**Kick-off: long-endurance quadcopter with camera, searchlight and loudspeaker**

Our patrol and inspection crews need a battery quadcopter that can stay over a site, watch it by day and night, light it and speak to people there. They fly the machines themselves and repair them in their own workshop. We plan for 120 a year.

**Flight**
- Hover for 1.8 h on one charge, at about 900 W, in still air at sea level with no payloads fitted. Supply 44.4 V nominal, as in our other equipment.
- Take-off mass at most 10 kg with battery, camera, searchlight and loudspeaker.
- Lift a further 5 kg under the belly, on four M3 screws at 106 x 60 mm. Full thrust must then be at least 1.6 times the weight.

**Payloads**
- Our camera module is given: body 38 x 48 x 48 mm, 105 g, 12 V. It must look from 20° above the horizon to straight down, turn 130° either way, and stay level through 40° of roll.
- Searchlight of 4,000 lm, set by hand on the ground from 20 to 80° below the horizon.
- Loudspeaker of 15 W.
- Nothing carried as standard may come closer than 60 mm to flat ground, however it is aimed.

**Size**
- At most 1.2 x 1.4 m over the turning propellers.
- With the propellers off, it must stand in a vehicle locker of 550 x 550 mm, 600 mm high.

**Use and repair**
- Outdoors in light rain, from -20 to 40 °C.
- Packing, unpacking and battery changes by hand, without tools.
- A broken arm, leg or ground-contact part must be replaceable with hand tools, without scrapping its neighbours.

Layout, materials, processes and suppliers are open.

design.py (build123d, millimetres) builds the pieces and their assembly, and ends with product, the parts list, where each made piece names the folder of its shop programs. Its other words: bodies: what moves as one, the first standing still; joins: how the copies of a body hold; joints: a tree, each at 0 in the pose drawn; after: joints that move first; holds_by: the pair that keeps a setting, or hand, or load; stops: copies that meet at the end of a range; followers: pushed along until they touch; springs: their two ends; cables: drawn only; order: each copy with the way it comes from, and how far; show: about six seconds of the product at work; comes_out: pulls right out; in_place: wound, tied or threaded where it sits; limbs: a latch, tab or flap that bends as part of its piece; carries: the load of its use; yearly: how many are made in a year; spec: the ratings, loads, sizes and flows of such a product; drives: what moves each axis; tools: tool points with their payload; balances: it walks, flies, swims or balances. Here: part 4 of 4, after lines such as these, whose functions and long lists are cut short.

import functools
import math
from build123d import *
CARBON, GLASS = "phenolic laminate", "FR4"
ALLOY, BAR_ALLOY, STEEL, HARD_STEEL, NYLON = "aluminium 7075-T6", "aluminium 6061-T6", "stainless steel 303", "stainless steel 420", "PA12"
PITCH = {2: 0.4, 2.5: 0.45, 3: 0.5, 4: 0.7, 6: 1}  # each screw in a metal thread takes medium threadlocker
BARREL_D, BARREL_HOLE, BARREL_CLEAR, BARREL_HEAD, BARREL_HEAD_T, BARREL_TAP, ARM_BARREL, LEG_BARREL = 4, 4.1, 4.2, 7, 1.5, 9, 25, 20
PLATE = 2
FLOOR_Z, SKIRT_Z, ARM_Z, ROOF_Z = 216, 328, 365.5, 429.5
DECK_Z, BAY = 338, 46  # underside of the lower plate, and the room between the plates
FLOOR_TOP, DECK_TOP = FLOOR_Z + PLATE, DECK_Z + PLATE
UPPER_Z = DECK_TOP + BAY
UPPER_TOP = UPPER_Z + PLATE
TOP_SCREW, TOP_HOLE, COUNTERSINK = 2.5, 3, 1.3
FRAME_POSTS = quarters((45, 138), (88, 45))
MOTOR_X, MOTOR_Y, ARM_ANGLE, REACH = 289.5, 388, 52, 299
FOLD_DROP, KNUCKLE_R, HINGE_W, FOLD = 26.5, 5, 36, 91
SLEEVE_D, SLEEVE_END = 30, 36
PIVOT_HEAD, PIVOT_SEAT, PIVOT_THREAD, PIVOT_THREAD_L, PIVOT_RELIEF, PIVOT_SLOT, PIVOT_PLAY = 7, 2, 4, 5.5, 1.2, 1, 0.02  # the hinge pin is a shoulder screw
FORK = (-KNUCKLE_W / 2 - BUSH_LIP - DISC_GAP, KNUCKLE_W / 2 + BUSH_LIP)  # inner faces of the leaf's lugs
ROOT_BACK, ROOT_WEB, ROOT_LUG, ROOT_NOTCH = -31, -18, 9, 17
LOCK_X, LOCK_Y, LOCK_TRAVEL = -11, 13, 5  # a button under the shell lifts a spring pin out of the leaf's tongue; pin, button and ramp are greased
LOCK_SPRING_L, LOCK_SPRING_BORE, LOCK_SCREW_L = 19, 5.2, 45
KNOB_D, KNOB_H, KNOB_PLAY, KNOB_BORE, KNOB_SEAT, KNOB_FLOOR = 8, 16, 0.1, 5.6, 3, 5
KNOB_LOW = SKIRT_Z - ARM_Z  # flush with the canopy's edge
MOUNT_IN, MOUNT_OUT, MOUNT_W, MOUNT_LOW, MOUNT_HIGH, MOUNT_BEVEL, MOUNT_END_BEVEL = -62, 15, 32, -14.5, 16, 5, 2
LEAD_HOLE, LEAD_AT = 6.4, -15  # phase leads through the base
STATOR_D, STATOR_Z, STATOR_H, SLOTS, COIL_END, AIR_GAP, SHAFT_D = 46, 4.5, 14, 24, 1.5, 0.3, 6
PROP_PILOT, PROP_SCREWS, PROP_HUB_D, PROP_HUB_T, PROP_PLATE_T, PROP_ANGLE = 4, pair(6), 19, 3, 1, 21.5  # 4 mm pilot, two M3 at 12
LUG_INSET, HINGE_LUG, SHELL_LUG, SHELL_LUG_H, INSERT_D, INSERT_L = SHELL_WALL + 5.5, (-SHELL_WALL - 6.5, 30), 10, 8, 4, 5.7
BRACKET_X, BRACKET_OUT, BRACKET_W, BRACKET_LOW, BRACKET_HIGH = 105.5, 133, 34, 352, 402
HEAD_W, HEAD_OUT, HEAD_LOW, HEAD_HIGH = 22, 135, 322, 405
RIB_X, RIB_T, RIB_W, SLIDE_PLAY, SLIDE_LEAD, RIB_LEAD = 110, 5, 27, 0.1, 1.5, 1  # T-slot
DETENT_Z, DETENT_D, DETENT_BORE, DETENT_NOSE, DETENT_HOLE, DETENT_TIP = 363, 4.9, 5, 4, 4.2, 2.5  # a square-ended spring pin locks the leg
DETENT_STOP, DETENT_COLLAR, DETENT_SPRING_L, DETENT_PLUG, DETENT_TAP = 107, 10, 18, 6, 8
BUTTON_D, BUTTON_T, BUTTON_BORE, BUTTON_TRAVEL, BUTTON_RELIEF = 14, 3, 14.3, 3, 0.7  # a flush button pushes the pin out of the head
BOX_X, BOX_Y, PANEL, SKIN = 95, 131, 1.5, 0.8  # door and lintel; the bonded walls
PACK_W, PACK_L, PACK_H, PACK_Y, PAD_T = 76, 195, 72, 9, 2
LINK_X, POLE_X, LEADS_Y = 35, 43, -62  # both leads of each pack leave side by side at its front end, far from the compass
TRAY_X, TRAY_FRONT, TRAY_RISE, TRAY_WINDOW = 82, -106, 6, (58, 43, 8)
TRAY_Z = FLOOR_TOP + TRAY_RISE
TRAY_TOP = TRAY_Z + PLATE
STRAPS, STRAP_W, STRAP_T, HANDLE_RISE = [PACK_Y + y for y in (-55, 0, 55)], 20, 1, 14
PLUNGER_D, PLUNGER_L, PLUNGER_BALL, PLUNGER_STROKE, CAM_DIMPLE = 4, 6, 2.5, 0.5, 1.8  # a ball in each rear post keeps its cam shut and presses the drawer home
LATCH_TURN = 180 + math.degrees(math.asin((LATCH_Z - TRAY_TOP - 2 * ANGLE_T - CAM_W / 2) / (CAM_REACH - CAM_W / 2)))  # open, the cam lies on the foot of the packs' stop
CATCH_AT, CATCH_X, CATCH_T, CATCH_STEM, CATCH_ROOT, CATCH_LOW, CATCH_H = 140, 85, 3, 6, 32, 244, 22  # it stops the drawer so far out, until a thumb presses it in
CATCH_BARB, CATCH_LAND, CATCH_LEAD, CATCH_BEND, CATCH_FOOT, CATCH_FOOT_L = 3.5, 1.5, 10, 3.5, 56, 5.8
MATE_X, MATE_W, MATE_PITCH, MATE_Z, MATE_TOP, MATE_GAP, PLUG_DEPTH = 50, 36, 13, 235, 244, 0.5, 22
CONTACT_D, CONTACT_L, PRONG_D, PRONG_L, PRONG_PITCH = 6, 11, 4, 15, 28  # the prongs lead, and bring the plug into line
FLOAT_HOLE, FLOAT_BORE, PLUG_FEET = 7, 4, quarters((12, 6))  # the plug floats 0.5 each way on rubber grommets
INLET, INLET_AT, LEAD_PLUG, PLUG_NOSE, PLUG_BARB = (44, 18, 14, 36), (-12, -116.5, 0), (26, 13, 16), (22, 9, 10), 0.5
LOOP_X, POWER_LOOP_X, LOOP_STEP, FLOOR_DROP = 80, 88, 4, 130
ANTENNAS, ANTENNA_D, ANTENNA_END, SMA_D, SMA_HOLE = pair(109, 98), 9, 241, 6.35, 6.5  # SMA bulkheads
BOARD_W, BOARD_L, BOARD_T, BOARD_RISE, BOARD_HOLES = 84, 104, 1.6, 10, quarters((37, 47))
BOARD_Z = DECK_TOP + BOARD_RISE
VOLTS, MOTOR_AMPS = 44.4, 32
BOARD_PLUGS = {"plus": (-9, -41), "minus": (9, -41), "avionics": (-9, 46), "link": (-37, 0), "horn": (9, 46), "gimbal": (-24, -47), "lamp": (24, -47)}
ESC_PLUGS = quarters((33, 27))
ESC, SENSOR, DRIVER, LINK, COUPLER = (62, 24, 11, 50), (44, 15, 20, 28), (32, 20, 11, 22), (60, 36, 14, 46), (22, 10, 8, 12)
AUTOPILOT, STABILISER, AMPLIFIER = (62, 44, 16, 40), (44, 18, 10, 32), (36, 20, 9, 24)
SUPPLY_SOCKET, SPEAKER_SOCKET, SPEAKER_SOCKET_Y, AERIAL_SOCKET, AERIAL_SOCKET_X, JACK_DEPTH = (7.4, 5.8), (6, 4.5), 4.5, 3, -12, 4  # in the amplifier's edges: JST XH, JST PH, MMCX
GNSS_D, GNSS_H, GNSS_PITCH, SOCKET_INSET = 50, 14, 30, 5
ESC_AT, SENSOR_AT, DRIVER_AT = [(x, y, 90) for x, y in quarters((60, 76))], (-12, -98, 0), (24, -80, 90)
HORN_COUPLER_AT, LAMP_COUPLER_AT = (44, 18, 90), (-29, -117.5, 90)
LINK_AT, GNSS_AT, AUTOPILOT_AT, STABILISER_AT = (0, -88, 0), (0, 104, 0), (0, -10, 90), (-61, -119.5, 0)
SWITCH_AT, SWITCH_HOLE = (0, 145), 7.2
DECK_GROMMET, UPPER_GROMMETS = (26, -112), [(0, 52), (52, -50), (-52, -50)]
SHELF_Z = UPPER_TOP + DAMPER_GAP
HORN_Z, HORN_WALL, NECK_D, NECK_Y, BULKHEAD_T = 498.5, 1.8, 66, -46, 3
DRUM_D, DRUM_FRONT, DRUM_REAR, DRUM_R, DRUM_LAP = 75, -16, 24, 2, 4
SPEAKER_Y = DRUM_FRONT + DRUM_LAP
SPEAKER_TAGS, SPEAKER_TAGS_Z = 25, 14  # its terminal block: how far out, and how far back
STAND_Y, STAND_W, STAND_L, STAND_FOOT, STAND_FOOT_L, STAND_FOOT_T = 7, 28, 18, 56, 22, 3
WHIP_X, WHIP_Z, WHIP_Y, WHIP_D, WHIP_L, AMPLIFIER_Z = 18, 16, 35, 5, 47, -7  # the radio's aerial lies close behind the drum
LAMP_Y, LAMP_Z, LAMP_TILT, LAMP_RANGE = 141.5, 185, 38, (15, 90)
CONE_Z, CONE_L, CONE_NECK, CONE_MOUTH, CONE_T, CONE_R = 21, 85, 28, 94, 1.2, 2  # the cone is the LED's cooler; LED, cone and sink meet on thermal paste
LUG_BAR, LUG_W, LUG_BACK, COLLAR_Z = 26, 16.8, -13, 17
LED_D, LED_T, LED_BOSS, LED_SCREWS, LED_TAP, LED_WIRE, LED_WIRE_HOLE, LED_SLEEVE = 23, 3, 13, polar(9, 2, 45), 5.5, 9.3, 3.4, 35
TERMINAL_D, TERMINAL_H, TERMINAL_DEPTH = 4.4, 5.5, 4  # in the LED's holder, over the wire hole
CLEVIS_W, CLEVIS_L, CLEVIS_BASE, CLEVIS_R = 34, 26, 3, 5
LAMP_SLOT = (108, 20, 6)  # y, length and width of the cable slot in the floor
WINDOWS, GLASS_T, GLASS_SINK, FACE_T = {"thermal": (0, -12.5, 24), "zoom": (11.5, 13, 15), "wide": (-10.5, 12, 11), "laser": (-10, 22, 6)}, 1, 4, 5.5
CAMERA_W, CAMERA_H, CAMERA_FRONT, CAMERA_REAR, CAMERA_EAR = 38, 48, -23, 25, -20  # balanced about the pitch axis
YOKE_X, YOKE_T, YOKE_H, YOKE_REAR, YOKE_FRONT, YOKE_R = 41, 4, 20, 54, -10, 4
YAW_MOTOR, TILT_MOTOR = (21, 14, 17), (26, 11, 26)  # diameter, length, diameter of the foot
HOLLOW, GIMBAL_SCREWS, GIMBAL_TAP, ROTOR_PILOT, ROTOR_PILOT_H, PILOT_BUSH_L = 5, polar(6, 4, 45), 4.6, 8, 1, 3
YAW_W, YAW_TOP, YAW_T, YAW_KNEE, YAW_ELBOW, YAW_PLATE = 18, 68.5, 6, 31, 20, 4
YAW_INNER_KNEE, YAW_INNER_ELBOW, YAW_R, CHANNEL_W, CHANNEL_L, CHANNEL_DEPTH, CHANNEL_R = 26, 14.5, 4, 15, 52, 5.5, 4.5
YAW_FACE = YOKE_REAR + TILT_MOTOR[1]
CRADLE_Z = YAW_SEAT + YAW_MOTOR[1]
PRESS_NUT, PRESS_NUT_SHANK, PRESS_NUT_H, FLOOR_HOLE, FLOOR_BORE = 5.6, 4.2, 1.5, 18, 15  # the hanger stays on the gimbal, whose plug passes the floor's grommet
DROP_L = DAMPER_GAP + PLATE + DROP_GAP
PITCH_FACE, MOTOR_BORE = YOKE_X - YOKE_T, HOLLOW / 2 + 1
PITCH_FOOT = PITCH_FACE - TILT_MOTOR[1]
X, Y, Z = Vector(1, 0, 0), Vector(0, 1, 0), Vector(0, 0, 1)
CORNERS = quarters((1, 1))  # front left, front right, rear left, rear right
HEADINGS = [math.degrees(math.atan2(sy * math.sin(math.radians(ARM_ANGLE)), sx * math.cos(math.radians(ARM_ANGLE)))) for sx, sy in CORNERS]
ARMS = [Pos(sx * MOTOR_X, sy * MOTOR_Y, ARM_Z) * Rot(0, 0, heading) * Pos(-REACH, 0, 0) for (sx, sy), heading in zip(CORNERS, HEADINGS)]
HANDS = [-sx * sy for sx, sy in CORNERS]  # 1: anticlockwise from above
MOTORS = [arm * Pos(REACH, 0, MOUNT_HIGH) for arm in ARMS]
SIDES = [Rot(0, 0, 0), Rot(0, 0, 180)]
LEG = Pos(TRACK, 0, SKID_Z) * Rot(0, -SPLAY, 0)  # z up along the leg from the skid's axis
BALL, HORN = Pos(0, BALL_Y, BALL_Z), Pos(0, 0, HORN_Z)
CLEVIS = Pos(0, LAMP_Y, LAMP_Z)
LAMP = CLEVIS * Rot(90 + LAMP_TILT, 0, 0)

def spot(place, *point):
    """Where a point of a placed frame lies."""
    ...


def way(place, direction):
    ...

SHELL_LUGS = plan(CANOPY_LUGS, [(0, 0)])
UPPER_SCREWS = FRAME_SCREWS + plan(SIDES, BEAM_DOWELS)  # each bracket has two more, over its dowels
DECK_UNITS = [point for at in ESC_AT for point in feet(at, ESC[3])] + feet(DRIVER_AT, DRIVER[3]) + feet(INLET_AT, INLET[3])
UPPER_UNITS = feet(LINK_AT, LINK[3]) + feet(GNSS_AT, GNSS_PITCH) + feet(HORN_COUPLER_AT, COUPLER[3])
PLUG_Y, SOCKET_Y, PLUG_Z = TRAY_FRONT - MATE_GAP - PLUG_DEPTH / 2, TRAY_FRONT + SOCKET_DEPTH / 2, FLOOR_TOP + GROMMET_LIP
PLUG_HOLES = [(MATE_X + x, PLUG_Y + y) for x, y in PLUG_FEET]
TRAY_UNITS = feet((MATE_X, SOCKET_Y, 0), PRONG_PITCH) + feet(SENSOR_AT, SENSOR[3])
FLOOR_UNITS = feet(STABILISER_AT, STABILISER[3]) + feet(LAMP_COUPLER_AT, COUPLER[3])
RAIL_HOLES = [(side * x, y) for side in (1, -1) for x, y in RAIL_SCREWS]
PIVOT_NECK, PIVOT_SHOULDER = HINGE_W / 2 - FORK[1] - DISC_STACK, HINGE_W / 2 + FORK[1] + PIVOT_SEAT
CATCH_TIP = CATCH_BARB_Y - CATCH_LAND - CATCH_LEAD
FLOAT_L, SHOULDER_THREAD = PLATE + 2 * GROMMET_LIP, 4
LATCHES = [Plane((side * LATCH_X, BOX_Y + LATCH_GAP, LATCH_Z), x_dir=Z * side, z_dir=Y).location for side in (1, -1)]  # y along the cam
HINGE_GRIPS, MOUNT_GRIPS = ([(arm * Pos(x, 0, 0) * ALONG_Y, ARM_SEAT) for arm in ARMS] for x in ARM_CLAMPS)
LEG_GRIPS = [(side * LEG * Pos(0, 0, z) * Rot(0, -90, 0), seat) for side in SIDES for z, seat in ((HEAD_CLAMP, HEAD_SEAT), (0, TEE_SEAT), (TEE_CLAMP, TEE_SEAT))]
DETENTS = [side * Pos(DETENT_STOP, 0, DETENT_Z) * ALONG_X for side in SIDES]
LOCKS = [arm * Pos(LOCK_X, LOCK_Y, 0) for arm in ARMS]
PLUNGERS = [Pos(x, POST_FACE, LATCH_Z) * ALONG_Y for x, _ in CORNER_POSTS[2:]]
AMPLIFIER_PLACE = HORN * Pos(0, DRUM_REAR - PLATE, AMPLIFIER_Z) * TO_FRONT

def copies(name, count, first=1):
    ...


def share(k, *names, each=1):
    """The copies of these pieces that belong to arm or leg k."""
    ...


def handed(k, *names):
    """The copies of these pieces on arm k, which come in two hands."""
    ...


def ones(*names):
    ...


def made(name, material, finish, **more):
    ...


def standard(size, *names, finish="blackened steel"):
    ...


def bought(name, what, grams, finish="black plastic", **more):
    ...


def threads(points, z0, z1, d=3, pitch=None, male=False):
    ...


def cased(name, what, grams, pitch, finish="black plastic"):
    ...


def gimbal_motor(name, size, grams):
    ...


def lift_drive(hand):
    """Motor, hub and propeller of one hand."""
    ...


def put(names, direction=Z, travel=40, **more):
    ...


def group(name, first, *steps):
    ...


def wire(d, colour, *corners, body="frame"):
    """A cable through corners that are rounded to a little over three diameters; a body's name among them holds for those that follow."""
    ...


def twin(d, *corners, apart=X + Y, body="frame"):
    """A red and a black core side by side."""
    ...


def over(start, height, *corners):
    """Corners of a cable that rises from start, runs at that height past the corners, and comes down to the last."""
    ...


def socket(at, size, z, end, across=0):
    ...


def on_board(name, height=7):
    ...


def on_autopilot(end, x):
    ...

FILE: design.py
def dropping(start, high, x, y, low, *corners):
    """Corners from a socket over the upper plate, down through a grommet at x, y, to a socket under it."""
    return [start, (*start[:2], high), (x, y, high), (x, y, low), *((*point[:2], low) for point in corners), corners[-1]]


def phase_wire(k, across, colour):
    arm, (x, y, _) = ARMS[k - 1], ESC_AT[k - 1]
    side, low, high, run = way(arm, Y) * across, DECK_TOP + 5, UPPER_Z - 6, -3
    end, turn = y + math.copysign(ESC[0] / 2, y), Vector(x, y + math.copysign(ESC[0] - 2, y), 0) + side
    sag = 0 if across else 2.3  # the three gather into a triangle, under the clamps' sleeve nuts
    rise = REACH + LEAD_AT - 0.8 + sag
    loop = spot(arm, -72, across, run)  # the service loop, which the fold draws out
    return wire(2.4, colour, (turn.X, end, low), turn + Z * low, turn + Z * high, (loop.X, loop.Y, high), loop, spot(arm, ROOT_BACK, across, run),
                f"arm {k}", spot(arm, SLEEVE_END, across, run), spot(arm, rise, across / 2, run - sag), spot(arm, rise, across / 2, MOUNT_HIGH + STATOR_Z - 1))


def esc_lead(k, pole, colour):
    (x, y, _), (plug_x, plug_y), (sx, sy) = ESC_AT[k - 1], ESC_PLUGS[k - 1], CORNERS[k - 1]
    x, plug_y, low, high = x + pole * sx * sy * -4, plug_y + pole * 3.6, DECK_TOP + 5, UPPER_Z - 6
    return wire(3.2, colour, (x, y - sy * ESC[0] / 2, low), (x, plug_y, low), (x, plug_y, high), (plug_x, plug_y, high), (plug_x, plug_y, BOARD_Z + BOARD_T + 16))


def antenna_coax(side):
    """From one end of the radio, down through the grommet, to the rod on that side."""
    (x, y), (hole_x, hole_y), low, high = ANTENNAS[side < 0], UPPER_GROMMETS[1], UPPER_Z - 9, UPPER_TOP + 9
    return wire(1.8, "black", (side * LINK[0] / 2, LINK_AT[1], high), (side * (hole_x + 5), LINK_AT[1], high), (side * (hole_x + 5), hole_y, high), (side * (hole_x + 5), hole_y, low),
                (side * 69, hole_y + 14, low), (side * 69, 60, low), (x, y, low), (x, y, DECK_Z + 7))


def battery_loop(side, colour):
    """From the floating plug across the box's front and back to the deck; the two cores are laced together."""
    start, end, y, under = MATE_X + side * POLE, INLET_AT[0] + side * POLE, INLET_AT[1] - side * POLE / 2, DECK_Z - LEAD_PLUG[2]
    low, high = MATE_TOP + 19.5, under - 19.5
    return wire(6, colour, (start, y, MATE_TOP), (start, y, low), (-POWER_LOOP_X, y, low), (-POWER_LOOP_X, y, high), (end, y, high), (end, y, under))


def service_loop(rank, x, y, end):
    """Corners from x, y in the deck's grommet along the front panel to a socket on the floor; the loops lie one inside the other."""
    out, lane, high, low = LOOP_X - rank * LOOP_STEP, PANEL + 3 - BOX_Y, DECK_Z - (3 + rank) * LOOP_STEP, MATE_TOP + (1 + rank) * LOOP_STEP
    return [(x, y, high), (out, lane, high), (out, lane, low), (end[0] + 8, lane, low), (*end[:2], low - 10), end]


def lamp_lead(under=0):
    """Corners from the coupler along the floor to the LED; under moves them aside."""
    (x, y, z), floor, bracket = socket(LAMP_COUPLER_AT, COUPLER, FLOOR_TOP, 1), FLOOR_TOP + 1.5 - under, FLOOR_Z - CLEVIS_BASE - 1.2 - under
    return [*over((x, y - under, z), z + 8, (x + 8, y + 2 - under, floor)), (x + 8, y + 10, floor), (0, -60, floor), (0, LAMP_SLOT[0] - 6, floor + 0.8 * under), (0, LAMP_SLOT[0] + 7, bracket), (0, LAMP_Y + 9.5 - 3 * under, bracket),
            "lamp", spot(LAMP, 0, LED_WIRE - under, LUG_BACK - 6.3 + 3 * under), spot(LAMP, 0, LED_WIRE - under, CONE_Z + CONE_T + TERMINAL_DEPTH)]


def driver_lead(aside=0):
    """Corners from the lamp's driver down to its coupler."""
    corners = over(socket(DRIVER_AT, DRIVER, DECK_TOP, -1), DUCT, (HOLE_X + 2, HOLE_Y + 5))[:-1] + service_loop(0, HOLE_X + 2, HOLE_Y + 5, socket(LAMP_COUPLER_AT, COUPLER, FLOOR_TOP, -1))
    return [Vector(corner) + (Y - Z) * aside for corner in corners]


def on_amplifier(x, y):
    return spot(AMPLIFIER_PLACE, x, y, AMPLIFIER[2] / 2)


def speaker_lead(pole, colour):
    """From the socket in the amplifier's end, round the driver's rim, to its terminals."""
    start, out, y = on_amplifier(AMPLIFIER[0] / 2 - JACK_DEPTH, SPEAKER_SOCKET_Y + pole), SPEAKER_TAGS + 6, SPEAKER_Y + SPEAKER_TAGS_Z
    return wire(1.4, colour, start, (out, start.Y, start.Z), (out, y, start.Z), (SPEAKER_TAGS, y, start.Z))


def in_ball(*point):
    return spot(BALL, *point)


ARM_NUMBERS, LEG_NUMBERS, LATCH_NUMBERS = (1, 2, 3, 4), (1, 2), (1, 2)
LATCH_PIECES = ("Latch knob", "Latch spring washer", "Latch spacer", "Latch cam", "Latch washer", "Latch screw")
BLACK, GREY, WEAVE, YELLOW = "#1c1c1e anodised", "#8c8e92 anodised", "#202022 plastic", "#e2cf1e plastic"
ARCH, LOFT, DUCT = UPPER_Z - 5.5, SHELF_Z + PLATE + AUTOPILOT[2] + 8, DECK_TOP + 29  # heights at which cables run
PACK_TOP, POLE, SIGNAL_Y = TRAY_TOP + PAD_T + PACK_H, MATE_PITCH / 2, PLUG_Y + PLUG_DEPTH / 2 - 1.5
(HOLE_X, HOLE_Y), (REAR_X, REAR_Y), (SIDE_X, SIDE_Y) = DECK_GROMMET, UPPER_GROMMETS[0], UPPER_GROMMETS[1]


def fixed(name, k):
    """Each arm and bracket is set down on its dowels and screwed to the lower plate before it is let go; the brackets count on from the arms."""
    return [put(f"@{name}", Z, 60), put(share(k, "Lower screw", each=3), -Z)]


def clamped(kind, grips, n):
    """The sleeve nut goes in from one side, and the screw from the other."""
    return [put(f"{kind} clamp {piece}-{n}", way(grips[n - 1][0], Z) * side) for piece, side in (("nut", -1), ("screw", 1))]


def arm_steps(k):
    out, across = way(ARMS[k - 1], X), way(ARMS[k - 1], Y)
    liners, bushes = (share(k, name, each=2) for name in ("Arm liner", "Hinge bush"))
    return [
        group(f"root {k}", f"Hinge root-{k}", put(bushes[0], across, 20), put(bushes[1], -across, 20), put(share(k, "Frame dowel", each=2), -Z)),
        group(f"arm {k}", f"Arm tube-{k}", put(liners[0], -out, 50), put(liners[1], out, 50), put(f"Hinge leaf-{k}", -out, 50), *clamped("Hinge", HINGE_GRIPS, k), put(f"Leaf bush-{k}", -out),
              put(f"Motor mount-{k}", out, 50), *clamped("Mount", MOUNT_GRIPS, k), put(handed(k, "Motor stator", "Motor bell")), put(share(k, "Motor screw", each=4), -Z),
              put(f"@root {k}", -out), put(f"Hinge spring-{k}", -Z, 20), put(f"Hinge pin-{k}", -across), put(f"Lock pin-{k}")),
        *fixed(f"arm {k}", k), *(put(copy, -Z, 50) for copy in share(k, "Lock spring", "Lock knob", "Lock screw")),
    ]


def propeller_steps(k):
    hub_, propeller_ = handed(k, "Quick-release hub", "Propeller")
    return [group(f"propeller {k}", hub_, put(propeller_), put(f"Propeller plate-{k}"), put(share(k, "Propeller screw", each=2))), put(f"@propeller {k}")]


def bracket_steps(k):
    out, count = way(SIDES[k - 1], X), len(ARMS) + k
    return [group(f"bracket {k}", f"Leg bracket-{k}", *(put(copy, -out, 45) for copy in share(k, "Detent pin", "Detent spring", "Detent screw")), put(share(count, "Frame dowel", each=2), -Z)),
            *fixed(f"bracket {k}", count)]


def leg_steps(k):
    along, out = way(SIDES[k - 1] * LEG, Z), way(SIDES[k - 1], X)
    front, rear = share(k, "Skid cap", each=2)
    return [
        group(f"leg {k}", f"Tee-{k}", put(f"Leg tube-{k}", along, 50), *clamped("Leg", LEG_GRIPS, 3 * k), put(f"Leg liner-{k}", along), put(f"Leg head-{k}", along, 50), *clamped("Leg", LEG_GRIPS, 3 * k - 2),
              put(f"Skid tube-{k}", Y, 300), *clamped("Leg", LEG_GRIPS, 3 * k - 1), put(front, -Y), put(rear, Y),
              put(f"Leg button-{k}", out), put(f"Button clip-{k}", way(SIDES[k - 1], Y), 20)),
        put(f"@leg {k}", -Z, 60, aside={f"Detent pin-{k}": list(out * -BUTTON_TRAVEL)}),
    ]


def parked(k):
    """The turn at which a propeller lies along its arm. So all four arms fold to their stops with the propellers on, while the aircraft is lifted; on its skids they are spun off first."""
    return (HEADINGS[k - 1] - HANDS[k - 1] * PROP_ANGLE + 90) % 180 - 90


def spun(turns):
    return {f"rotor {k}": hand * 360 * turns + parked(k) for k, hand in zip(ARM_NUMBERS, HANDS)}


def all_four(joint, value):
    return {f"{joint} {k}": value for k in ARM_NUMBERS}


def both_latches(turn):
    return {f"latch {k}": turn for k in LATCH_NUMBERS}


def arm_joints(k):
    arm = ARMS[k - 1]
    return [
        {"name": f"fold {k}", "type": "hinge", "on": "frame", "moves": f"arm {k}", "at": spot(arm, 0, 0, -FOLD_DROP), "axis": way(arm, Y), "range": [0, FOLD], "lifted": True,
         "after": {f"lock {k}": LOCK_TRAVEL, f"rotor {k}": parked(k)}, "holds_by": share(k, "Lock pin", "Hinge leaf")},
        {"name": f"rotor {k}", "type": "hinge", "on": f"arm {k}", "moves": f"rotor {k}", "at": MOTORS[k - 1].position, "axis": Z},
        {"name": f"lock {k}", "type": "slide", "on": "frame", "moves": f"lock {k}", "at": LOCKS[k - 1].position, "axis": Z, "range": [0, LOCK_TRAVEL]},
    ]


def leg_joints(k):
    side = SIDES[k - 1]
    return [
        {"name": f"leg {k}", "type": "slide", "on": "frame", "moves": f"leg {k}", "at": spot(side, RIB_X, 0, DETENT_Z), "axis": -Z, "range": [0, HEAD_HIGH - BRACKET_LOW],
         "comes_out": True, "lifted": True, "after": {f"button {k}": BUTTON_TRAVEL}, "holds_by": share(k, "Detent pin", "Leg head")},
        {"name": f"button {k}", "type": "slide", "on": f"leg {k}", "moves": f"button {k}", "at": spot(side, HEAD_OUT, 0, DETENT_Z), "axis": way(side, -X), "range": [0, BUTTON_TRAVEL]},
        {"name": f"detent {k}", "type": "slide", "on": "frame", "moves": f"detent {k}", "at": DETENTS[k - 1].position, "axis": way(side, -X), "range": [0, BUTTON_TRAVEL]},
    ]


def arm_joins(k):
    return [
        *([copy, f"Hinge root-{k}", "press"] for copy in share(k, "Hinge bush", each=2)), [f"Lock knob-{k}", f"Lock screw-{k}", "glue"], [f"Leaf bush-{k}", f"Hinge leaf-{k}", "press"],
        [f"Sill-{k}", f"Hinge root-{k}", "glue"], *([copy, f"Arm tube-{k}", "glue"] for copy in share(k, "Arm liner", each=2)),
    ]


def leg_joins(k):
    return [
        [f"Leg liner-{k}", f"Leg tube-{k}", "glue"],
        [f"Button clip-{k}", f"Leg button-{k}", "snap"], *([copy, f"Skid tube-{k}", "press"] for copy in share(k, "Skid cap", each=2)),
    ]


TURNING = {1: "CCW", -1: "CW"}
STRAP_COPIES = copies("Battery strap", len(STRAPS))
WINDOW_COPIES = [f"{name.capitalize()} window-1" for name in WINDOWS]
MOTOR = "brushless outrunner motor 4614 with quick-release propeller seat, 200 rpm/V, 44 V, 20 A continuous and 32 A peak"
GIMBAL_MOTOR = "hollow-shaft brushless gimbal motor {} x {} with driver, encoder and end stops at 155 degrees, 12 V"
PLUNGER = "ball plunger M4 x 6, 8 to 14 N"
DOWELLED = copies("Hinge root", len(ARMS)) + copies("Leg bracket", len(SIDES))
SMA = {"d": SMA_D, "pitch": 25.4 / 36}

product = {
    "name": "Long-endurance quadcopter",
    "yearly": 120,
    "balances": True,
    "pieces": {
        **{k: v for name in ("Lower plate", "Upper plate", "Floor plate", "Leg tube") for k, v in made(name, GLASS, WEAVE).items()},
        **{k: v for name in ("Top plate", "Autopilot shelf", "Side panel", "Front panel", "Lintel", "Door", "Tray", "Gimbal hanger", "Gimbal cradle",
                             "Arm tube", "Skid tube") for k, v in made(name, CARBON, WEAVE).items()},
        **{k: v for name in ("Tee", "Motor mount", "Leg bracket", "Leg head", "Latch cam", "Yaw arm", "Yoke") for k, v in made(name, ALLOY, BLACK).items()},
        **made("Hinge leaf", ALLOY, GREY, threads=[{"male": False, "d": PIVOT_THREAD, "pitch": PITCH[PIVOT_THREAD], "from": [0, FORK[1] + PIVOT_SEAT, -FOLD_DROP], "to": [0, HINGE_W / 2, -FOLD_DROP]}]),
        **made("Hinge root", ALLOY, GREY),
        **{k: v for name in ("Frame post", "Top post", "Corner post", "Lock knob", "Latch knob", "Lamp bracket", "Lamp sink") for k, v in made(name, BAR_ALLOY, BLACK).items()},
        **{k: v for name in ("Arm liner", "Leg liner", "Door angle", "Pack stop", "Idler stub") for k, v in made(name, BAR_ALLOY, "aluminium").items()},
        **made("Detent pin", STEEL, "stainless steel"), **made("Lock pin", HARD_STEEL, "stainless steel"),
        **made("Lock spring", "stainless steel 304", "stainless steel"), **made("Detent spring", "stainless steel 304", "stainless steel"),
        **made("Canopy", "ASA", YELLOW), **made("Canopy lug", "ASA", YELLOW), **made("Sill", NYLON, YELLOW.replace("plastic", "paint")), **made("Propeller plate", "stainless steel 304", "blackened steel"),
        **made("Drawer catch", NYLON, WEAVE), **made("Rail", NYLON, WEAVE), **made("Latch spacer", "acetal (POM)", WEAVE),
        **{k: v for name in ("Horn", "Horn drum", "Ball front", "Ball rear", "Left cheek", "Right cheek", "Left cover", "Right cover") for k, v in made(name, NYLON, "#141415 paint").items()},
        **made("Reflector", "aluminium 1050-H14", "#1c1c1e paint", inside="chrome"),
        **made("Skid cap", "rubber EPDM", "black rubber"),
        **{k: v for name in ("Gasket", "Battery pad", "Pack divider", "Pack buffer", "Stop pad") for k, v in made(name, "foam", "black foam").items()},
        **made("Power board", "FR4", "green"),
        **made("Hinge pin", HARD_STEEL, "stainless steel", threads=threads([(0, 0)], PIVOT_SHOULDER + PIVOT_THREAD_L, PIVOT_SHOULDER + PIVOT_RELIEF, PIVOT_THREAD, male=True)),
        **made("Leg button", BAR_ALLOY, BLACK), **made("Hanger spacer", CARBON, WEAVE),
        **standard("ISO7380 M3x6", "Latch screw", "Tray unit screw", "Floor unit screw", "Board screw", "Deck unit screw", "Upper unit screw", "Autopilot screw", "Amplifier screw"),
        **standard("ISO7380 M3x8", "Lower screw", "Upper screw", "Post screw", "Bracket screw", "Canopy screw"), **standard(f"INSERT M3x{INSERT_L}", "Canopy insert", finish="brass"),
        **standard("ISO7380 M3x10", "Corner screw", "Door screw", "Hanger screw", "Propeller screw", "Mount clamp screw", "Leg clamp screw"), **standard("ISO7380 M3x10", "Hinge clamp screw", finish="stainless steel"),
        **standard("ISO7380 M3x12", "Angle screw"), **standard(f"ISO10642 M{TOP_SCREW}x8", "Top screw"),
        **standard("ISO4762 M3x8", "Motor screw"), **standard(f"ISO4762 M3x{LOCK_SCREW_L}", "Lock screw"), **standard("ISO4762 M4x30", "Lamp pivot"), **standard("ISO4762 M2.5x8", "LED screw"),
        **standard("ISO4762 M2x6", "Short gimbal screw"), **standard("ISO4762 M2x8", "Gimbal screw"), **standard("ISO4026 M6x6", "Detent screw"),
        **standard("TAPPING 2.9x9.5", "Rail screw", "Catch screw"), **standard("TAPPING 2.9x13", "Horn screw", "Stand screw"), **standard("TAPPING 2.2x9.5", "Ball screw"), **standard("TAPPING 2.2x6.5", "Camera screw"),
        **standard("ISO10511 M3", "Angle nut"), **standard("ISO4035 M3", "Anti-drop nut"), **standard("ISO7089 M3", "Latch washer"), **standard("DIN137 M4", "Lamp spring washer"),
        **{k: v for name, length, grams, finish in (("Hinge clamp nut", ARM_BARREL, 2.3, "stainless steel"), ("Mount clamp nut", ARM_BARREL, 2.3, "blackened steel"), ("Leg clamp nut", LEG_BARREL, 1.8, "blackened steel"))
           for k, v in bought(name, f"sleeve nut M3 with hexagon socket, barrel 4 x {length}", grams, finish, material=STEEL, threads=threads([(0, 0)], -length, BARREL_TAP - length)).items()},
        **standard("ISO2338 3x8", "Frame dowel"),
        **bought("Hinge spring", "stack of four disc springs DIN 2093 A 10, 10 x 5.2 x 0.5, in two nested pairs", 0.9, "stainless steel", material="stainless spring steel 301"),
        **bought("Hanger nut", "broaching press nut M3 for laminate", 0.3, "steel", material="steel", threads=threads([(0, 0)], -PRESS_NUT_H, PRESS_NUT_H)),
        **bought("Plug screw", "flange-head shoulder screw M3, shoulder 4 x 5", 1.2, "blackened steel", material="steel", threads=threads([(0, 0)], -FLOAT_L - SHOULDER_THREAD, -FLOAT_L, male=True)),
        **bought("Anti-drop pin", "flange-head shoulder screw M3, shoulder 5 x 11", 2.6, "blackened steel", material="steel", threads=threads([(0, 0)], -DROP_L - SHOULDER_THREAD, -DROP_L, male=True)),
        **bought("Latch plunger", PLUNGER, 0.3, "stainless steel", threads=threads([(0, 0)], 0, PLUNGER_L, PLUNGER_D, male=True)), **bought("Plunger ball", PLUNGER, 0.06, "stainless steel"),
        **bought("Lamp stop", "hardened stainless dowel pin ISO 8734 3 x 32", 1.8, "blackened steel", material=HARD_STEEL),
        **standard("DIN6799 3.2", "Button clip"), **standard("BEARING 6800", "Idler bearing outer", "Idler bearing inner", finish="steel"),

        **bought("Latch spring washer", "wave spring 6.4 x 12, 1.6 free, 20 N at 0.8", 0.2, "stainless steel", material="stainless spring steel 301", flexible=True),
        **bought("Leaf bush", "nylon cable bush 14 x 12 x 3", 0.15, material="PA6"),
        **bought("Yaw bush", "nylon cable bush 8 x 5 x 3", 0.1, material="PA6"), **bought("Roll bush", "nylon cable bush 8 x 5 x 3", 0.1, material="PA6"),
        **bought("Lamp sleeve", "PTFE cable sleeve 3.5 x 2.8 x 35", 0.2, "white plastic", material="PTFE"),
        **bought("Plate bush", "flanged nylon cable bush 5 x 4 x 2", 0.1, material="PA6"), **bought("Cable clip", "self-adhesive nylon cable clip", 0.2, material="PA6"),
        **bought("Horn grommet", "rubber grommet 6 x 3.6", 0.3, "black rubber", material="rubber"),  # sealed round its leads with silicone
        **bought("Slot grommet", "oval rubber grommet 20 x 6", 0.4, "black rubber", material="rubber"), **bought("Floor grommet", "rubber grommet 18 x 15", 1, "black rubber", material="rubber"),
        **bought("Plug grommet", "rubber grommet 7 x 4", 0.4, "black rubber", material="rubber"),
        **bought("Hinge bush", "flanged plain bush, solid bronze, 5 x 7 x 8", 1.7, "brass", material="phosphor bronze"),
        **lift_drive(1), **lift_drive(-1),
        **bought("Battery pack", "semi-solid lithium battery pack 6S 22.2 V 36 Ah with protection board, thermistor and keyed sockets", 2100, "blue plastic"),
        **bought("Battery strap", "hook-and-loop webbing strap 20 mm", 8, "black fabric", material="fabric"), **bought("Carrying handle", "webbing handle 20 mm", 3, "black fabric", material="fabric"),
        **bought("Battery plug", "blind-mate anti-spark plug with guide prongs and screw terminals, 2 poles and 4 signals, 60 V 150 A", 26, "yellow plastic", threads=threads(PLUG_FEET, 0, 5)),
        **cased("Battery socket", "blind-mate socket with recessed contacts, 2 poles and 4 signals, 60 V 150 A", 20, PRONG_PITCH, "yellow plastic"),
        **cased("Deck inlet", "keyed panel connector with shrouded pins and solder cups, 2 poles, 60 V 150 A", 16, INLET[3], "yellow plastic"),
        **bought("Lead plug", "keyed latching cable connector with recessed contacts, 2 poles, 60 V 150 A", 14, "yellow plastic"),
        **cased("Lead coupler", "in-line connector with two keyed sockets, 4 poles, 60 V 3 A", 2, COUPLER[3], "white plastic"),
        **cased("Speed controller", "brushless speed controller 60 V 40 A", 28, ESC[3], "red paint"), **cased("Fuse and current sensor", "power module with 150 A 58 V fuse and Hall current sensor", 30, SENSOR[3]),
        **cased("Lamp driver", "constant-current LED driver 60 V in, 0.8 A, with thermistor input: dims the LED from 60 C", 12, DRIVER[3]), **cased("Gimbal controller", "three-axis gimbal controller with video encoder, 12 V", 12, STABILISER[3]),
        **cased("Autopilot", "flight controller 5 V with gyros, accelerometers and barometer", 55, AUTOPILOT[3], "orange plastic"), **cased("Data link", "control, video and telemetry radio with two-antenna diversity, 12 V 6 W", 50, LINK[3], "aluminium"),
        **cased("Satellite receiver", "GNSS receiver with compass 5 V", 30, GNSS_PITCH, "white plastic"),
        **cased("Horn amplifier", "radio audio amplifier module 12 V 15 W", 14, AMPLIFIER[3]), **bought("Horn driver", "horn pressure driver, loudspeaker 8 ohm 15 W", 130, "steel"),
        **bought("Antenna", "rod antenna with SMA bulkhead", 10, threads=threads([(0, 0)], 7, 0, male=True, **SMA)), **bought("Horn antenna", "elbow antenna with SMA bulkhead", 6, threads=threads([(0, 0)], 5, 0, male=True, **SMA)),
        **bought("Antenna nut", "SMA nut 1/4-36", 0.4, "brass", threads=threads([(0, 0)], 0, 2, **SMA)),
        **bought("Safety switch", "panel push-button switch M7", 4, threads=threads([(0, 0)], 3, -PLATE, 7, 0.75, True)), **bought("Switch nut", "panel nut M7 x 0.75", 0.7, "steel", threads=threads([(0, 0)], 0, 1.8, 7, 0.75)),
        **bought("Board standoff", "aluminium hexagon standoff M3 x 10", 0.5, "aluminium", material=BAR_ALLOY, threads=threads([(0, 0)], 0, BOARD_RISE)),
        **bought("Grommet", "rubber grommet 22 x 19", 1.2, "black rubber", material="rubber"), **bought("Damper", "rubber damper ball 7 mm", 0.3, "black rubber", material="rubber"),
        **bought("Lamp LED", "COB LED 36 V 29 W, 4000 lm, in a sealed holder with dome lens, thermistor and rear-entry terminal", 5, "white plastic"),
        **gimbal_motor("Yaw", YAW_MOTOR, (10, 9)), **gimbal_motor("Tilt", TILT_MOTOR, (13, 10)),
        **bought("Camera", "camera module 12 V: zoom, wide, thermal and laser range finder, with gyro", 105),
        **bought("Thermal window", "germanium window 24 x 1, coated for 8 to 14 micron", 2.4, "#0a0c14 plastic", material="germanium"),
        **{k: v for name, (_, _, d) in WINDOWS.items() if name != "thermal"
           for k, v in bought(f"{name.capitalize()} window", f"coated optical window {d} x 1", round(d * d / 400, 1), "#0a0c14 plastic", material="glass").items()},
    },
    "bodies": {
        "frame": ["Lower plate-1"],
        **{f"arm {k}": share(k, "Hinge leaf", "Leaf bush", "Hinge pin", "Hinge spring", "Arm tube", "Motor mount") + handed(k, "Motor stator")
           + share(k, "Hinge clamp screw", "Hinge clamp nut", "Mount clamp screw", "Mount clamp nut") + share(k, "Arm liner", each=2) + share(k, "Motor screw", each=4) for k in ARM_NUMBERS},
        **{f"rotor {k}": handed(k, "Motor bell", "Quick-release hub", "Propeller") + share(k, "Propeller plate") + share(k, "Propeller screw", each=2) for k in ARM_NUMBERS},
        **{f"lock {k}": share(k, "Lock pin", "Lock knob", "Lock screw") for k in ARM_NUMBERS},
        **{f"leg {k}": share(k, "Leg head", "Leg tube", "Leg liner", "Tee", "Skid tube") + share(k, "Skid cap", each=2) + share(k, "Leg clamp screw", "Leg clamp nut", each=3) for k in LEG_NUMBERS},
        **{f"detent {k}": share(k, "Detent pin") for k in LEG_NUMBERS}, **{f"button {k}": share(k, "Leg button", "Button clip") for k in LEG_NUMBERS},
        "drawer": ones("Tray", "Battery pad", "Pack divider", "Pack buffer", "Pack stop", "Stop pad", "Door angle", "Door", "Battery socket", "Fuse and current sensor", "Drawer catch", "Carrying handle")
        + share(1, "Battery pack", "Catch screw", "Angle screw", "Door screw", each=2) + STRAP_COPIES + share(1, "Angle nut", "Tray unit screw", each=4),
        **{f"latch {k}": share(k, *LATCH_PIECES) for k in LATCH_NUMBERS}, **{f"plunger {k}": share(k, "Plunger ball") for k in LATCH_NUMBERS},
        "lamp": ones("Lamp sink", "Lamp sleeve", "Reflector", "Lamp LED") + copies("LED screw", 2),
        "yaw": ones("Yaw rotor", "Yaw arm", "Yaw bush", "Tilt stator") + copies("Gimbal screw", 4) + copies("Gimbal screw", 4, 13),
        "roll": ones("Yoke", "Left cheek", "Right cheek", "Left cover", "Right cover", "Idler stub", "Idler bearing inner", "Roll bush") + copies("Tilt rotor", 2) + copies("Gimbal screw", 8, 5),
        "pitch": ones("Ball rear", "Ball front", "Camera", "Idler bearing outer") + ["Tilt stator-2"] + WINDOW_COPIES + share(1, "Ball screw", "Camera screw", each=2) + copies("Short gimbal screw", 4, 5),
    },
    "joins": [
        *(join for k in ARM_NUMBERS for join in arm_joins(k)), *(join for k in LEG_NUMBERS for join in leg_joins(k)),
        *([name, f"Corner post-{k}", "glue"] for name, posts in (("Front panel-1", (1, 2)), ("Lintel-1", (3, 4)), ("Side panel-1", (1, 3)), ("Side panel-2", (2, 4))) for k in posts),
        ["Rail-1", "Side panel-1", "glue"], ["Rail-2", "Side panel-2", "glue"], *([copy, "Floor plate-1", "glue"] for copy in copies("Cable clip", 2)),
        *(join for k in range(1, len(SHELL_LUGS) + 1) for join in ([f"Canopy lug-{k}", "Canopy-1", "glue"], [*share(k, "Canopy insert", "Canopy lug"), "press"])),
        ["Lead plug-1", "Deck inlet-1", "snap"], ["Stop pad-1", "Pack stop-1", "glue"],
        ["Gasket-1", "Canopy-1", "glue"], ["Battery pad-1", "Tray-1", "glue"], ["Pack divider-1", "Battery pack-1", "glue"], ["Pack buffer-1", "Battery socket-1", "glue"],
        ["Horn grommet-1", "Top plate-1", "snap"], ["Slot grommet-1", "Floor plate-1", "snap"],
        *([copy, plate, "press"] for copy, plate in zip(copies("Plate bush", 2), ones("Gimbal hanger", "Gimbal cradle"))), ["Hanger spacer-1", "Gimbal hanger-1", "glue"],
        *([copy, "Gimbal hanger-1", "press"] for copy in copies("Hanger nut", 2)), *([copy, "Floor plate-1", "snap"] for copy in ones("Floor grommet") + copies("Plug grommet", len(PLUG_HOLES))),
        *([copy, held, "press"] for k, held in enumerate(DOWELLED, 1) for copy in share(k, "Frame dowel", each=2)), *(["Carrying handle-1", STRAP_COPIES[k], "sew"] for k in (0, -1)),
        *([strap_, held, "tie"] for strap_ in STRAP_COPIES for held in ("Tray-1", "Battery pack-1", "Battery pack-2")),  # closed by hook and loop
        ["Grommet-1", "Lower plate-1", "snap"], *([copy, "Upper plate-1", "snap"] for copy in copies("Grommet", 3, 2)),
        *([copy, plate, "snap"] for copy in copies("Damper", 4) for plate in ("Upper plate-1", "Autopilot shelf-1")),
        *([copy, plate, "snap"] for copy in copies("Damper", 4, 5) for plate in ("Gimbal hanger-1", "Gimbal cradle-1")),
        ["Lamp sleeve-1", "Lamp sink-1", "press"], ["Yaw bush-1", "Yaw arm-1", "press"], ["Roll bush-1", "Yoke-1", "press"],
        ["Lamp stop-1", "Lamp bracket-1", "press"], *([f"{side} {piece}-1", on, "glue"] for side in ("Left", "Right") for piece, on in (("cheek", "Yoke-1"), ("cover", f"{side} cheek-1"))),
        ["Idler bearing outer-1", "Ball rear-1", "glue"], ["Idler bearing inner-1", "Idler stub-1", "glue"], ["Idler stub-1", "Yoke-1", "glue"], *([copy, "Ball front-1", "glue"] for copy in WINDOW_COPIES),
    ],
    "joints": [
        *(joint for k in ARM_NUMBERS for joint in arm_joints(k)), *(joint for k in LEG_NUMBERS for joint in leg_joints(k)),
        {"name": "camera yaw", "type": "hinge", "on": "frame", "moves": "yaw", "at": in_ball(0, 0, YAW_TOP + 6), "axis": Z, "range": [-150, 150]},
        {"name": "camera roll", "type": "hinge", "on": "yaw", "moves": "roll", "at": in_ball(0, YOKE_REAR + 6, 0), "axis": Y, "range": [-45, 45]},  # beyond this the yoke meets the yaw arm
        {"name": "camera pitch", "type": "hinge", "on": "roll", "moves": "pitch", "at": BALL.position, "axis": X, "range": [-30, 90]},
        {"name": "lamp tilt", "type": "hinge", "on": "frame", "moves": "lamp", "at": CLEVIS.position, "axis": X, "range": [end - LAMP_TILT for end in LAMP_RANGE], "holds_by": ones("Lamp spring washer", "Lamp sink")},
        {"name": "drawer", "type": "slide", "on": "frame", "moves": "drawer", "at": [0, 0, TRAY_Z + PLATE / 2], "axis": Y, "range": [0, BOX_Y - TRAY_FRONT], "comes_out": True,
         "after": {**both_latches(90), "catch": CATCH_BEND}, "holds_by": ["Latch cam-1", "Corner post-3"]},
        *({"name": f"latch {k}", "type": "hinge", "on": "drawer", "moves": f"latch {k}", "at": latch.position, "axis": axis, "range": [0, LATCH_TURN], "holds_by": [f"Latch spring washer-{k}", "Door-1"]}
          for k, latch, axis in zip(LATCH_NUMBERS, LATCHES, (-Y, Y))),
        *({"name": f"plunger {k}", "type": "slide", "on": "frame", "moves": f"plunger {k}", "at": at.position, "axis": Y, "range": [-0.2, PLUNGER_STROKE]} for k, at in zip(LATCH_NUMBERS, PLUNGERS)),
    ],
    "limbs": [{"name": "catch", "of": "Drawer catch-1", "box": [[CATCH_X - CATCH_STEM, CATCH_TIP - 1, CATCH_LOW - 1], [CATCH_X + CATCH_BARB + 1, CATCH_ROOT, CATCH_LOW + CATCH_H + 1]],
               "at": [CATCH_X - CATCH_T / 2, CATCH_ROOT, CATCH_LOW + CATCH_H / 2], "axis": -Z, "range": [0, CATCH_BEND]}],
    "stops": [
        *({"joint": f"fold {k}", "at": end, "between": share(k, "Hinge leaf", "Hinge root")} for k in ARM_NUMBERS for end in (0, FOLD)),
        *({"joint": f"lock {k}", "at": 0, "between": share(k, "Lock pin", "Hinge root")} for k in ARM_NUMBERS),
        *({"joint": f"lock {k}", "at": LOCK_TRAVEL, "between": share(k, "Lock knob", "Hinge root")} for k in ARM_NUMBERS),
        *({"joint": f"leg {k}", "at": 0, "between": share(k, "Leg head", "Leg bracket")} for k in LEG_NUMBERS),
        *({"joint": f"button {k}", "at": end, "between": share(k, piece, "Leg head")} for k in LEG_NUMBERS for end, piece in ((0, "Button clip"), (BUTTON_TRAVEL, "Leg button"))),
        *({"joint": "lamp tilt", "at": end - LAMP_TILT, "between": ones("Lamp sink", "Lamp stop")} for end in LAMP_RANGE),
        {"joint": "drawer", "at": 0, "between": ["Door-1", "Corner post-3"]},
        *({"joint": f"latch {k}", "at": turn, "between": [f"Latch cam-{k}", rest]} for k in LATCH_NUMBERS for turn, rest in ((0, f"Rail-{k}"), (LATCH_TURN, "Pack stop-1"))),
    ],
    "followers": [
        *({"joint": f"detent {k}", "between": share(k, "Detent pin", "Leg button", "Leg head"), "toward": -1} for k in LEG_NUMBERS),
        *({"joint": f"plunger {k}", "between": share(k, "Plunger ball", "Latch cam"), "toward": -1} for k in LATCH_NUMBERS),
    ],
    "springs": [
        *({"copy": f"Lock spring-{k}", "from": [f"lock {k}", spot(lock, 0, 0, KNOB_LOW + KNOB_FLOOR)], "to": ["frame", spot(lock, 0, 0, KNOB_LOW + KNOB_FLOOR + LOCK_SPRING_L)]} for k, lock in zip(ARM_NUMBERS, LOCKS)),
        *({"copy": f"Detent spring-{k}", "from": ["frame", spot(at, 0, 0, -DETENT_COLLAR - DETENT_SPRING_L)], "to": [f"detent {k}", spot(at, 0, 0, -DETENT_COLLAR)]} for k, at in zip(LEG_NUMBERS, DETENTS)),
    ],
    "drives": [  # a rotor's torque goes with its thrust, 1.5 N m at 60.5 N: with 5 kg on top of the three payloads, hover takes 0.86 N m and full thrust is 1.75 times the weight
        *({"joint": f"rotor {k}", "by": handed(k, "Motor stator", "Motor bell"), "rated": 0.94, "peak": 1.5, "speed": 7300 * 6} for k in ARM_NUMBERS),
        {"joint": "camera yaw", "by": ones("Yaw stator", "Yaw rotor"), "rated": 0.022, "peak": 0.045, "speed": 120},  # what hangs behind the axis takes 0.016 at 30 degrees of tilt
        {"joint": "camera roll", "by": ones("Tilt stator", "Tilt rotor"), "rated": 0.035, "peak": 0.07, "speed": 120},
        {"joint": "camera pitch", "by": share(2, "Tilt stator", "Tilt rotor"), "rated": 0.035, "peak": 0.07, "speed": 120},
    ],
    "tools": [{"on": "Floor plate-1", "at": [0, 0, FLOOR_Z], "payload_kg": 5}],
    # Rails
    #   44.4 V, 128 A peak: two packs in series - 150 A fuse and current sensor - socket, all on the drawer - floating plug - service loop - lead plug - deck inlet - power board (8 AWG)
    #     - four XT60 sockets - four 40 A speed controllers (32 A peak each) - three phase wires through each arm - stators
    #     - fused XT30 socket - lamp driver - coupler on the floor - LED, 0.8 A at 36 V; a third lead brings its thermistor to the driver
    #   12 V, 3 A, on JST XH sockets: converter on the power board - data link, gimbal controller, and by a coupler under the hatch the horn amplifier
    #     gimbal controller - two bundles, supply and bus, through the hollow shafts - driver and encoder of yaw, roll, pitch - camera
    #   5 V, 3 A, on a Micro-Fit socket: converter on the power board - autopilot - satellite receiver
    # Signals: the autopilot has a lead to each speed controller, the current sensor (through plug and socket), the lamp driver, the satellite receiver and the data link.
    # The data link carries control: each rod sees the headings that the box hides from the other.
    #   A micro-coax brings the camera's video through the hollow shafts to the gimbal controller, which has a video and command lead to the data link.
    #   The safety switch blocks the autopilot's motor outputs and leaves the avionics live.
    "cables": [
        wire(6, "red", *over((-POLE_X, LEADS_Y, PACK_TOP), PACK_TOP + 22, socket(SENSOR_AT, SENSOR, TRAY_TOP, -1)), body="drawer"),
        wire(6, "red", *over(socket(SENSOR_AT, SENSOR, TRAY_TOP, 1), MATE_TOP + 24, (MATE_X - POLE, SOCKET_Y, MATE_TOP)), body="drawer"),
        wire(6, "black", *over((POLE_X, LEADS_Y, PACK_TOP), PACK_TOP + 22, (MATE_X + POLE, SOCKET_Y, MATE_TOP)), body="drawer"),
        wire(6, "blue", *over((LINK_X, LEADS_Y, PACK_TOP), PACK_TOP + 22, (-LINK_X, LEADS_Y, PACK_TOP)), body="drawer"),
        wire(1.6, "grey", *over(socket(SENSOR_AT, SENSOR, TRAY_TOP, 1, -4.5), MATE_TOP + 8, (MATE_X - 2 * POLE, SOCKET_Y - 4.5, MATE_TOP)), body="drawer"),
        battery_loop(-1, "red"), battery_loop(1, "black"),
        *(wire(6, colour, *over((INLET_AT[0] + side * POLE, INLET_AT[1], DECK_TOP + INLET[2]), ARCH, on_board(terminal))) for side, colour, terminal in ((-1, "red", "plus"), (1, "black", "minus"))),
        *(esc_lead(k, pole, colour) for k in ARM_NUMBERS for pole, colour in ((1, "red"), (-1, "black"))),
        *(phase_wire(k, across, colour) for k in ARM_NUMBERS for across, colour in ((-2.6, "red"), (0, "yellow"), (2.6, "blue"))),
        *(wire(1.6, "white", *dropping(on_autopilot(-1, side * 10), LOFT, side * (SIDE_X - 2), SIDE_Y + 5, DUCT, socket(ESC_AT[side < 0], ESC, DECK_TOP, 1, side * -6))) for side in (1, -1)),
        *(wire(1.6, "white", *dropping(on_autopilot(1, side * 12), LOFT, side * 6, REAR_Y + 2, DUCT + 5, socket(ESC_AT[2 + (side < 0)], ESC, DECK_TOP, -1))) for side in (1, -1)),
        *twin(1.4, *dropping(on_autopilot(1, -8), LOFT, REAR_X - 2, REAR_Y + 4, DUCT + 3, on_board("avionics"))),
        *twin(1.4, *dropping(socket(LINK_AT, LINK, UPPER_TOP, -1), LOFT - 8, 3 - SIDE_X, SIDE_Y - 3, DUCT, (-47, -14), on_board("link"))),
        wire(1.6, "grey", *dropping(on_autopilot(1, 8), LOFT, REAR_X + 2, REAR_Y + 6, DUCT, (*SWITCH_AT, DECK_Z + 14))),
        wire(1.6, "grey", *dropping(on_autopilot(-1, -16), LOFT, -SIDE_X - 2, SIDE_Y - 6, DUCT - 4, (HOLE_X - 4.5, SIGNAL_Y, DECK_Z - 18)),
             *over((-LOOP_X, SIGNAL_Y, DECK_Z - 18), MATE_TOP + 8, (MATE_X - 2 * POLE, SIGNAL_Y, MATE_TOP))),
        wire(1.6, "grey", *over(socket(LINK_AT, LINK, UPPER_TOP, 1), LOFT, on_autopilot(-1, 0))),
        wire(1.6, "grey", (GNSS_D / 2, GNSS_AT[1], UPPER_TOP + 5), (36, GNSS_AT[1], UPPER_TOP + 5), (36, 40, UPPER_TOP + 5), (36, 40, LOFT), (*on_autopilot(1, 17)[:2], LOFT), on_autopilot(1, 17)),
        wire(1.6, "grey", *dropping(on_autopilot(-1, 16), LOFT, SIDE_X + 2, SIDE_Y - 6, DUCT - 4, socket(DRIVER_AT, DRIVER, DECK_TOP, 1, -5))),
        wire(1.6, "grey", *dropping(socket(LINK_AT, LINK, UPPER_TOP, 1, 8), LOFT - 8, SIDE_X - 3, SIDE_Y - 3, DUCT + 2, (42, HOLE_Y - 2), (HOLE_X + 4.5, HOLE_Y - 2))[:-1],
             *service_loop(1, HOLE_X + 4.5, HOLE_Y - 2, socket(STABILISER_AT, STABILISER, FLOOR_TOP, -1, -4))),
        antenna_coax(1), antenna_coax(-1),
        *twin(1.4, on_board("horn"), (*BOARD_PLUGS["horn"], DUCT), *over((REAR_X + 1, REAR_Y - 5, UPPER_Z - 6), LOFT - 14, (HORN_COUPLER_AT[0], 36), socket(HORN_COUPLER_AT, COUPLER, UPPER_TOP, 1))),
        *twin(1.4, *over(socket(HORN_COUPLER_AT, COUPLER, UPPER_TOP, -1), LOFT + 4, (40, -70), (0, -70), (0, STAND_Y, HORN_Z - 33)),  # its slack lets the hatch be lifted to unplug it
              on_amplifier(0, -AMPLIFIER[1]), on_amplifier(0, JACK_DEPTH - AMPLIFIER[1] / 2)),
        speaker_lead(1, "red"), speaker_lead(-1, "black"),
        wire(1.2, "black", (WHIP_X, DRUM_REAR - 5, HORN_Z + WHIP_Z), (WHIP_X, DRUM_REAR - 11, HORN_Z + WHIP_Z), on_amplifier(AERIAL_SOCKET_X, WHIP_Z - AMPLIFIER_Z), on_amplifier(AERIAL_SOCKET_X, AMPLIFIER[1] / 2 - JACK_DEPTH)),
        *twin(1.4, *over(on_board("lamp"), DUCT, socket(DRIVER_AT, DRIVER, DECK_TOP, 1))),
        *twin(1.2, *driver_lead()), wire(0.6, "white", *driver_lead(1.2)), *twin(1.2, *lamp_lead(), apart=X), wire(0.6, "white", *lamp_lead(1)),
        *twin(1.4, *over(on_board("gimbal"), DUCT + 3, (HOLE_X - 4, HOLE_Y - 4))[:-1], *service_loop(2, HOLE_X - 4, HOLE_Y - 4, socket(STABILISER_AT, STABILISER, FLOOR_TOP, -1, 2))),
        *twin(0.8, *over(socket(STABILISER_AT, STABILISER, FLOOR_TOP, 1), FLOOR_TOP + 22, in_ball(0, 0, CRADLE_Z + 0.2)), in_ball(0, MOTOR_BORE, CRADLE_Z - 1.5), apart=X),
        *twin(0.8, in_ball(0, -MOTOR_BORE, CRADLE_Z - 0.7), in_ball(0, 0, CRADLE_Z - 3.5), "yaw", in_ball(0, 0, YAW_TOP - YAW_T - 3.5), in_ball(0, YAW_INNER_KNEE, YAW_TOP - YAW_T - 3.5),
              in_ball(0, YAW_FACE - 1.2, YAW_INNER_ELBOW - 1), in_ball(0, YAW_FACE - 1.2, 10), apart=X),
        *twin(0.8, in_ball(MOTOR_BORE, YAW_FACE - 0.7, 0), in_ball(0, YAW_FACE - 3.5, 0), "roll", in_ball(0, YOKE_REAR - YOKE_T - 2.2, 0), in_ball(PITCH_FACE - 0.9, YOKE_REAR - YOKE_T - 2.2, 0),
              in_ball(PITCH_FACE - 0.9, 0, 0), "pitch", in_ball(PITCH_FOOT + 3.5, 0, 0), in_ball(PITCH_FOOT + 0.7, MOTOR_BORE, 0), apart=Z, body="yaw"),
        *twin(0.8, in_ball(PITCH_FOOT + 1.5, -MOTOR_BORE, 0), in_ball(PITCH_FOOT - 1.5, 0, 0), in_ball(CAMERA_W / 2, 0, 0), apart=Z, body="pitch"),
        wire(0.8, "grey", *over(socket(STABILISER_AT, STABILISER, FLOOR_TOP, 1, 4), FLOOR_TOP + 25, in_ball(1.3, 0, CRADLE_Z - 6)),
             "yaw", in_ball(1.3, 0, YAW_TOP - YAW_T - 3.5), in_ball(1.3, YAW_INNER_KNEE, YAW_TOP - YAW_T - 3.5), in_ball(0, YAW_FACE - 2.2, YAW_INNER_ELBOW), in_ball(0, YAW_FACE - 2.2, -1.3),
             "roll", in_ball(0, YOKE_REAR - YOKE_T - 2.2, -1.3), in_ball(PITCH_FACE - 0.9, YOKE_REAR - YOKE_T - 2.2, -1.3), in_ball(PITCH_FACE - 0.9, 16, -1.3),
             in_ball(PITCH_FACE - 2.2, 12.5, 0), in_ball(PITCH_FACE - 2.2, -1.2, 0),
             "pitch", in_ball(CAMERA_W / 2, -1.2, 0)),
    ],
    "order": [
        {"put": ["Lower plate-1"]}, put("Grommet-1"), put(copies("Corner post", 4), -Z), put(copies("Corner screw", 4)),
        put("Side panel-1", X), put("Side panel-2", -X), put("Front panel-1", -Y), put("Lintel-1", Y),
        put(copies("Board standoff", 4) + copies("Speed controller", 4) + ones("Lamp driver", "Deck inlet", "Safety switch")),
        put(copies("Board screw", 4) + copies("Deck unit screw", len(DECK_UNITS)) + ones("Switch nut") + copies("Antenna", 2), -Z), put(copies("Antenna nut", 2)),
        put("Power board-1"), put(copies("Board screw", 4, 5)),
        *(step for k in ARM_NUMBERS for step in arm_steps(k)), *(step for k in LEG_NUMBERS for step in bracket_steps(k)),
        *(step for k, screw in enumerate(copies("Lower screw", len(FRAME_POSTS), 3 * len(DOWELLED) + 1), 1) for step in (put(f"Frame post-{k}"), put(screw, -Z))),
        group("shelf", "Autopilot shelf-1", put("Autopilot-1"), put(copies("Autopilot screw", 2), -Z), put(copies("Damper", 4), -Z)),
        group("upper deck", "Upper plate-1", put(copies("Grommet", 3, 2) + copies("Top post", 4) + ones("Data link", "Satellite receiver") + ["Lead coupler-2"]),
              put(copies("Post screw", 4) + copies("Upper unit screw", len(UPPER_UNITS)), -Z), put("@shelf")),
        put("@upper deck", Z, 60), put(copies("Upper screw", len(UPPER_SCREWS))),
        group("canopy", "Canopy-1", *(put(copies(name, len(SHELL_LUGS)), -Z) for name in ("Canopy lug", "Canopy insert")), put("Gasket-1")),
        put("@canopy", Z, 120), put(copies("Canopy screw", len(SHELL_LUGS)) + copies("Sill", len(ARMS)), -Z),
        group("hatch", "Top plate-1", put("Horn grommet-1")),
        group("loudspeaker", "Horn drum-1", put("Horn antenna-1", Y), put("Antenna nut-3", -Y, 50), put("Horn amplifier-1", -Y, 50), put(copies("Amplifier screw", 2), Y), put("Horn driver-1", -Y), put("Horn-1", -Y),
              put(copies("Horn screw", 3), Y, 50), put("@hatch", -Z), put(copies("Stand screw", 2), -Z)),
        put("@loudspeaker"), put(copies("Top screw", 4)),
        group("camera", "Ball front-1", put(WINDOW_COPIES, -Y), put("Camera-1", Y), put(copies("Camera screw", 2), Y)),
        group("ball", "Ball rear-1", put(share(2, "Tilt stator", "Tilt rotor"), X), put(copies("Short gimbal screw", 4, 5), -X, 12), put(ones("Idler bearing outer", "Idler bearing inner"), -X),
              put("@camera", -Y), put(copies("Ball screw", 2), Y, 60)),
        # the dampers are pulled into both plates on the bench, where each lip can be seen
        group("hanger", "Gimbal hanger-1", put(copies("Hanger nut", 2), -Z), put("Plate bush-1")),
        group("yaw", "Gimbal cradle-1", put("Plate bush-2"), put(ones("Yaw stator", "Yaw rotor"), -Z), put(copies("Short gimbal screw", 4)), put(copies("Damper", 4, 5)), put("@hanger"),
              put(copies("Anti-drop pin", 2), -Z, 20), put(copies("Anti-drop nut", 2)), put("Hanger spacer-1"), put("Yaw arm-1", -Z), put("Yaw bush-1", -Z, 20), put(copies("Gimbal screw", 4, 13), -Z)),
        group("gimbal", "Yoke-1", put("Roll bush-1", -Y), put(ones("Tilt stator", "Tilt rotor"), Y), put(copies("Gimbal screw", 4, 5), -Y),
              {"put": ["@ball"], "path": [[-ROTOR_PILOT_H - 0.3, 0, 0], [0, -70, 0]]}, put(copies("Gimbal screw", 4, 9), X), put("Idler stub-1", -X),
              put("Left cheek-1", X), put("Right cheek-1", -X), put("Left cover-1", X), put("Right cover-1", -X), put("@yaw", Y), put(copies("Gimbal screw", 4), Y)),
        group("searchlight", "Lamp sink-1", put("Lamp sleeve-1", way(LAMP, Z)), put("Reflector-1", way(LAMP, Z)), put("Lamp LED-1", way(LAMP, Z), 100), put(copies("LED screw", 2), way(LAMP, Z), 100), put("Lamp spring washer-1", X), put("Lamp spring washer-2", -X),
              put("Lamp bracket-1", Z, 50), put("Lamp pivot-1", X), put("Lamp stop-1", X)),
        group("door", "Door angle-1", put("Door-1", Y), put(copies("Door screw", 2), Y), put(copies("Angle nut", 2), -Y), put(copies("Latch spring washer", 2), Y), put(copies("Latch knob", 2), Y),
              *(put(copies(name, 2), -Y) for name in LATCH_PIECES[2:]), put("Pack stop-1", -Y)),
        group("drawer", "Tray-1", put(ones("Battery pad", "Battery socket", "Fuse and current sensor")), put("@door"), put(copies("Angle screw", 2) + copies("Tray unit screw", len(TRAY_UNITS)), -Z),
              put(copies("Angle nut", 2, 3)), put("Stop pad-1", -Y), put("Drawer catch-1"), put(copies("Catch screw", 2), -Z),
              put("Pack buffer-1"), put("Battery pack-1"), put("Pack divider-1"), put("Battery pack-2"), {"put": STRAP_COPIES, "in_place": "tied"}, put("Carrying handle-1")),
        group("floor", "Floor plate-1", put(copies("Plug grommet", len(PLUG_HOLES)) + ones("Floor grommet", "Slot grommet")),
              put(copies("Rail", 2) + copies("Cable clip", 2) + ones("Battery plug", "Gimbal controller", "Lead coupler")),
              put(copies("Rail screw", len(RAIL_HOLES)) + copies("Floor unit screw", len(FLOOR_UNITS)) + copies("Plug screw", len(PLUG_HOLES)), -Z),
              put("@searchlight", -Z), put(copies("Bracket screw", 4)), put("@gimbal", -Z), put(copies("Hanger screw", 2)), put("@drawer", Y, 270)),
        # the floor's leads are plugged in while it is held under the box
        put("Lead plug-1", -Z, FLOOR_DROP), put("@floor", -Z, FLOOR_DROP), put(copies("Corner screw", 4, 5), -Z), *(put(share(k, "Latch plunger", "Plunger ball"), Y, 20) for k in LATCH_NUMBERS),
        *(step for k in LEG_NUMBERS for step in leg_steps(k)),
        *(step for k in ARM_NUMBERS for step in propeller_steps(k)),
    ],
    "show": [
        {"move": {**spun(3), "camera pitch": 45, "camera yaw": -80}, "seconds": 1, "steady": True},
        {"move": {**spun(7), "camera yaw": 80, "camera roll": 25}, "light": True, "seconds": 1.4, "steady": True},
        {"move": {**spun(10), "camera pitch": 85, "camera yaw": 0, "camera roll": -25}, "seconds": 1, "steady": True},
        {"move": {**spun(11), "camera pitch": 0, "camera roll": 0, **both_latches(90)}, "seconds": 0.7, "steady": True},
        {"move": {"drawer": 130}, "seconds": 0.4},
        {"move": {"drawer": 0, **all_four("lock", LOCK_TRAVEL)}, "seconds": 0.4},
        {"move": {**all_four("fold", FOLD), **both_latches(0)}, "seconds": 0.8},
        {"move": all_four("fold", 0), "seconds": 0.7},
        {"move": all_four("lock", 0), "seconds": 0.2},
    ],
    "carries": [{"on": ["Floor plate-1"], "newtons": 50}],
    # Watts and hours are worked out for a hover in still air at sea level, without payloads (8.3 kg) and to empty: the four discs need 520 W at the least, which at a figure of merit
    # of 0.72 and 86 % in motors and controllers, with 15 W for the avionics, is 855 W from 1.6 kWh. With the three payloads it is 980 W and 1.6 hours.
    "spec": {"grams": 8300 + 800, "volts": VOLTS, "watts": 855, "run_hours": 1.87,
             "loads": [{"on": "Motor mount-1", "newtons": 60.5, "way": [0, 0, 1]}]},  # full thrust; the four arms are alike
}
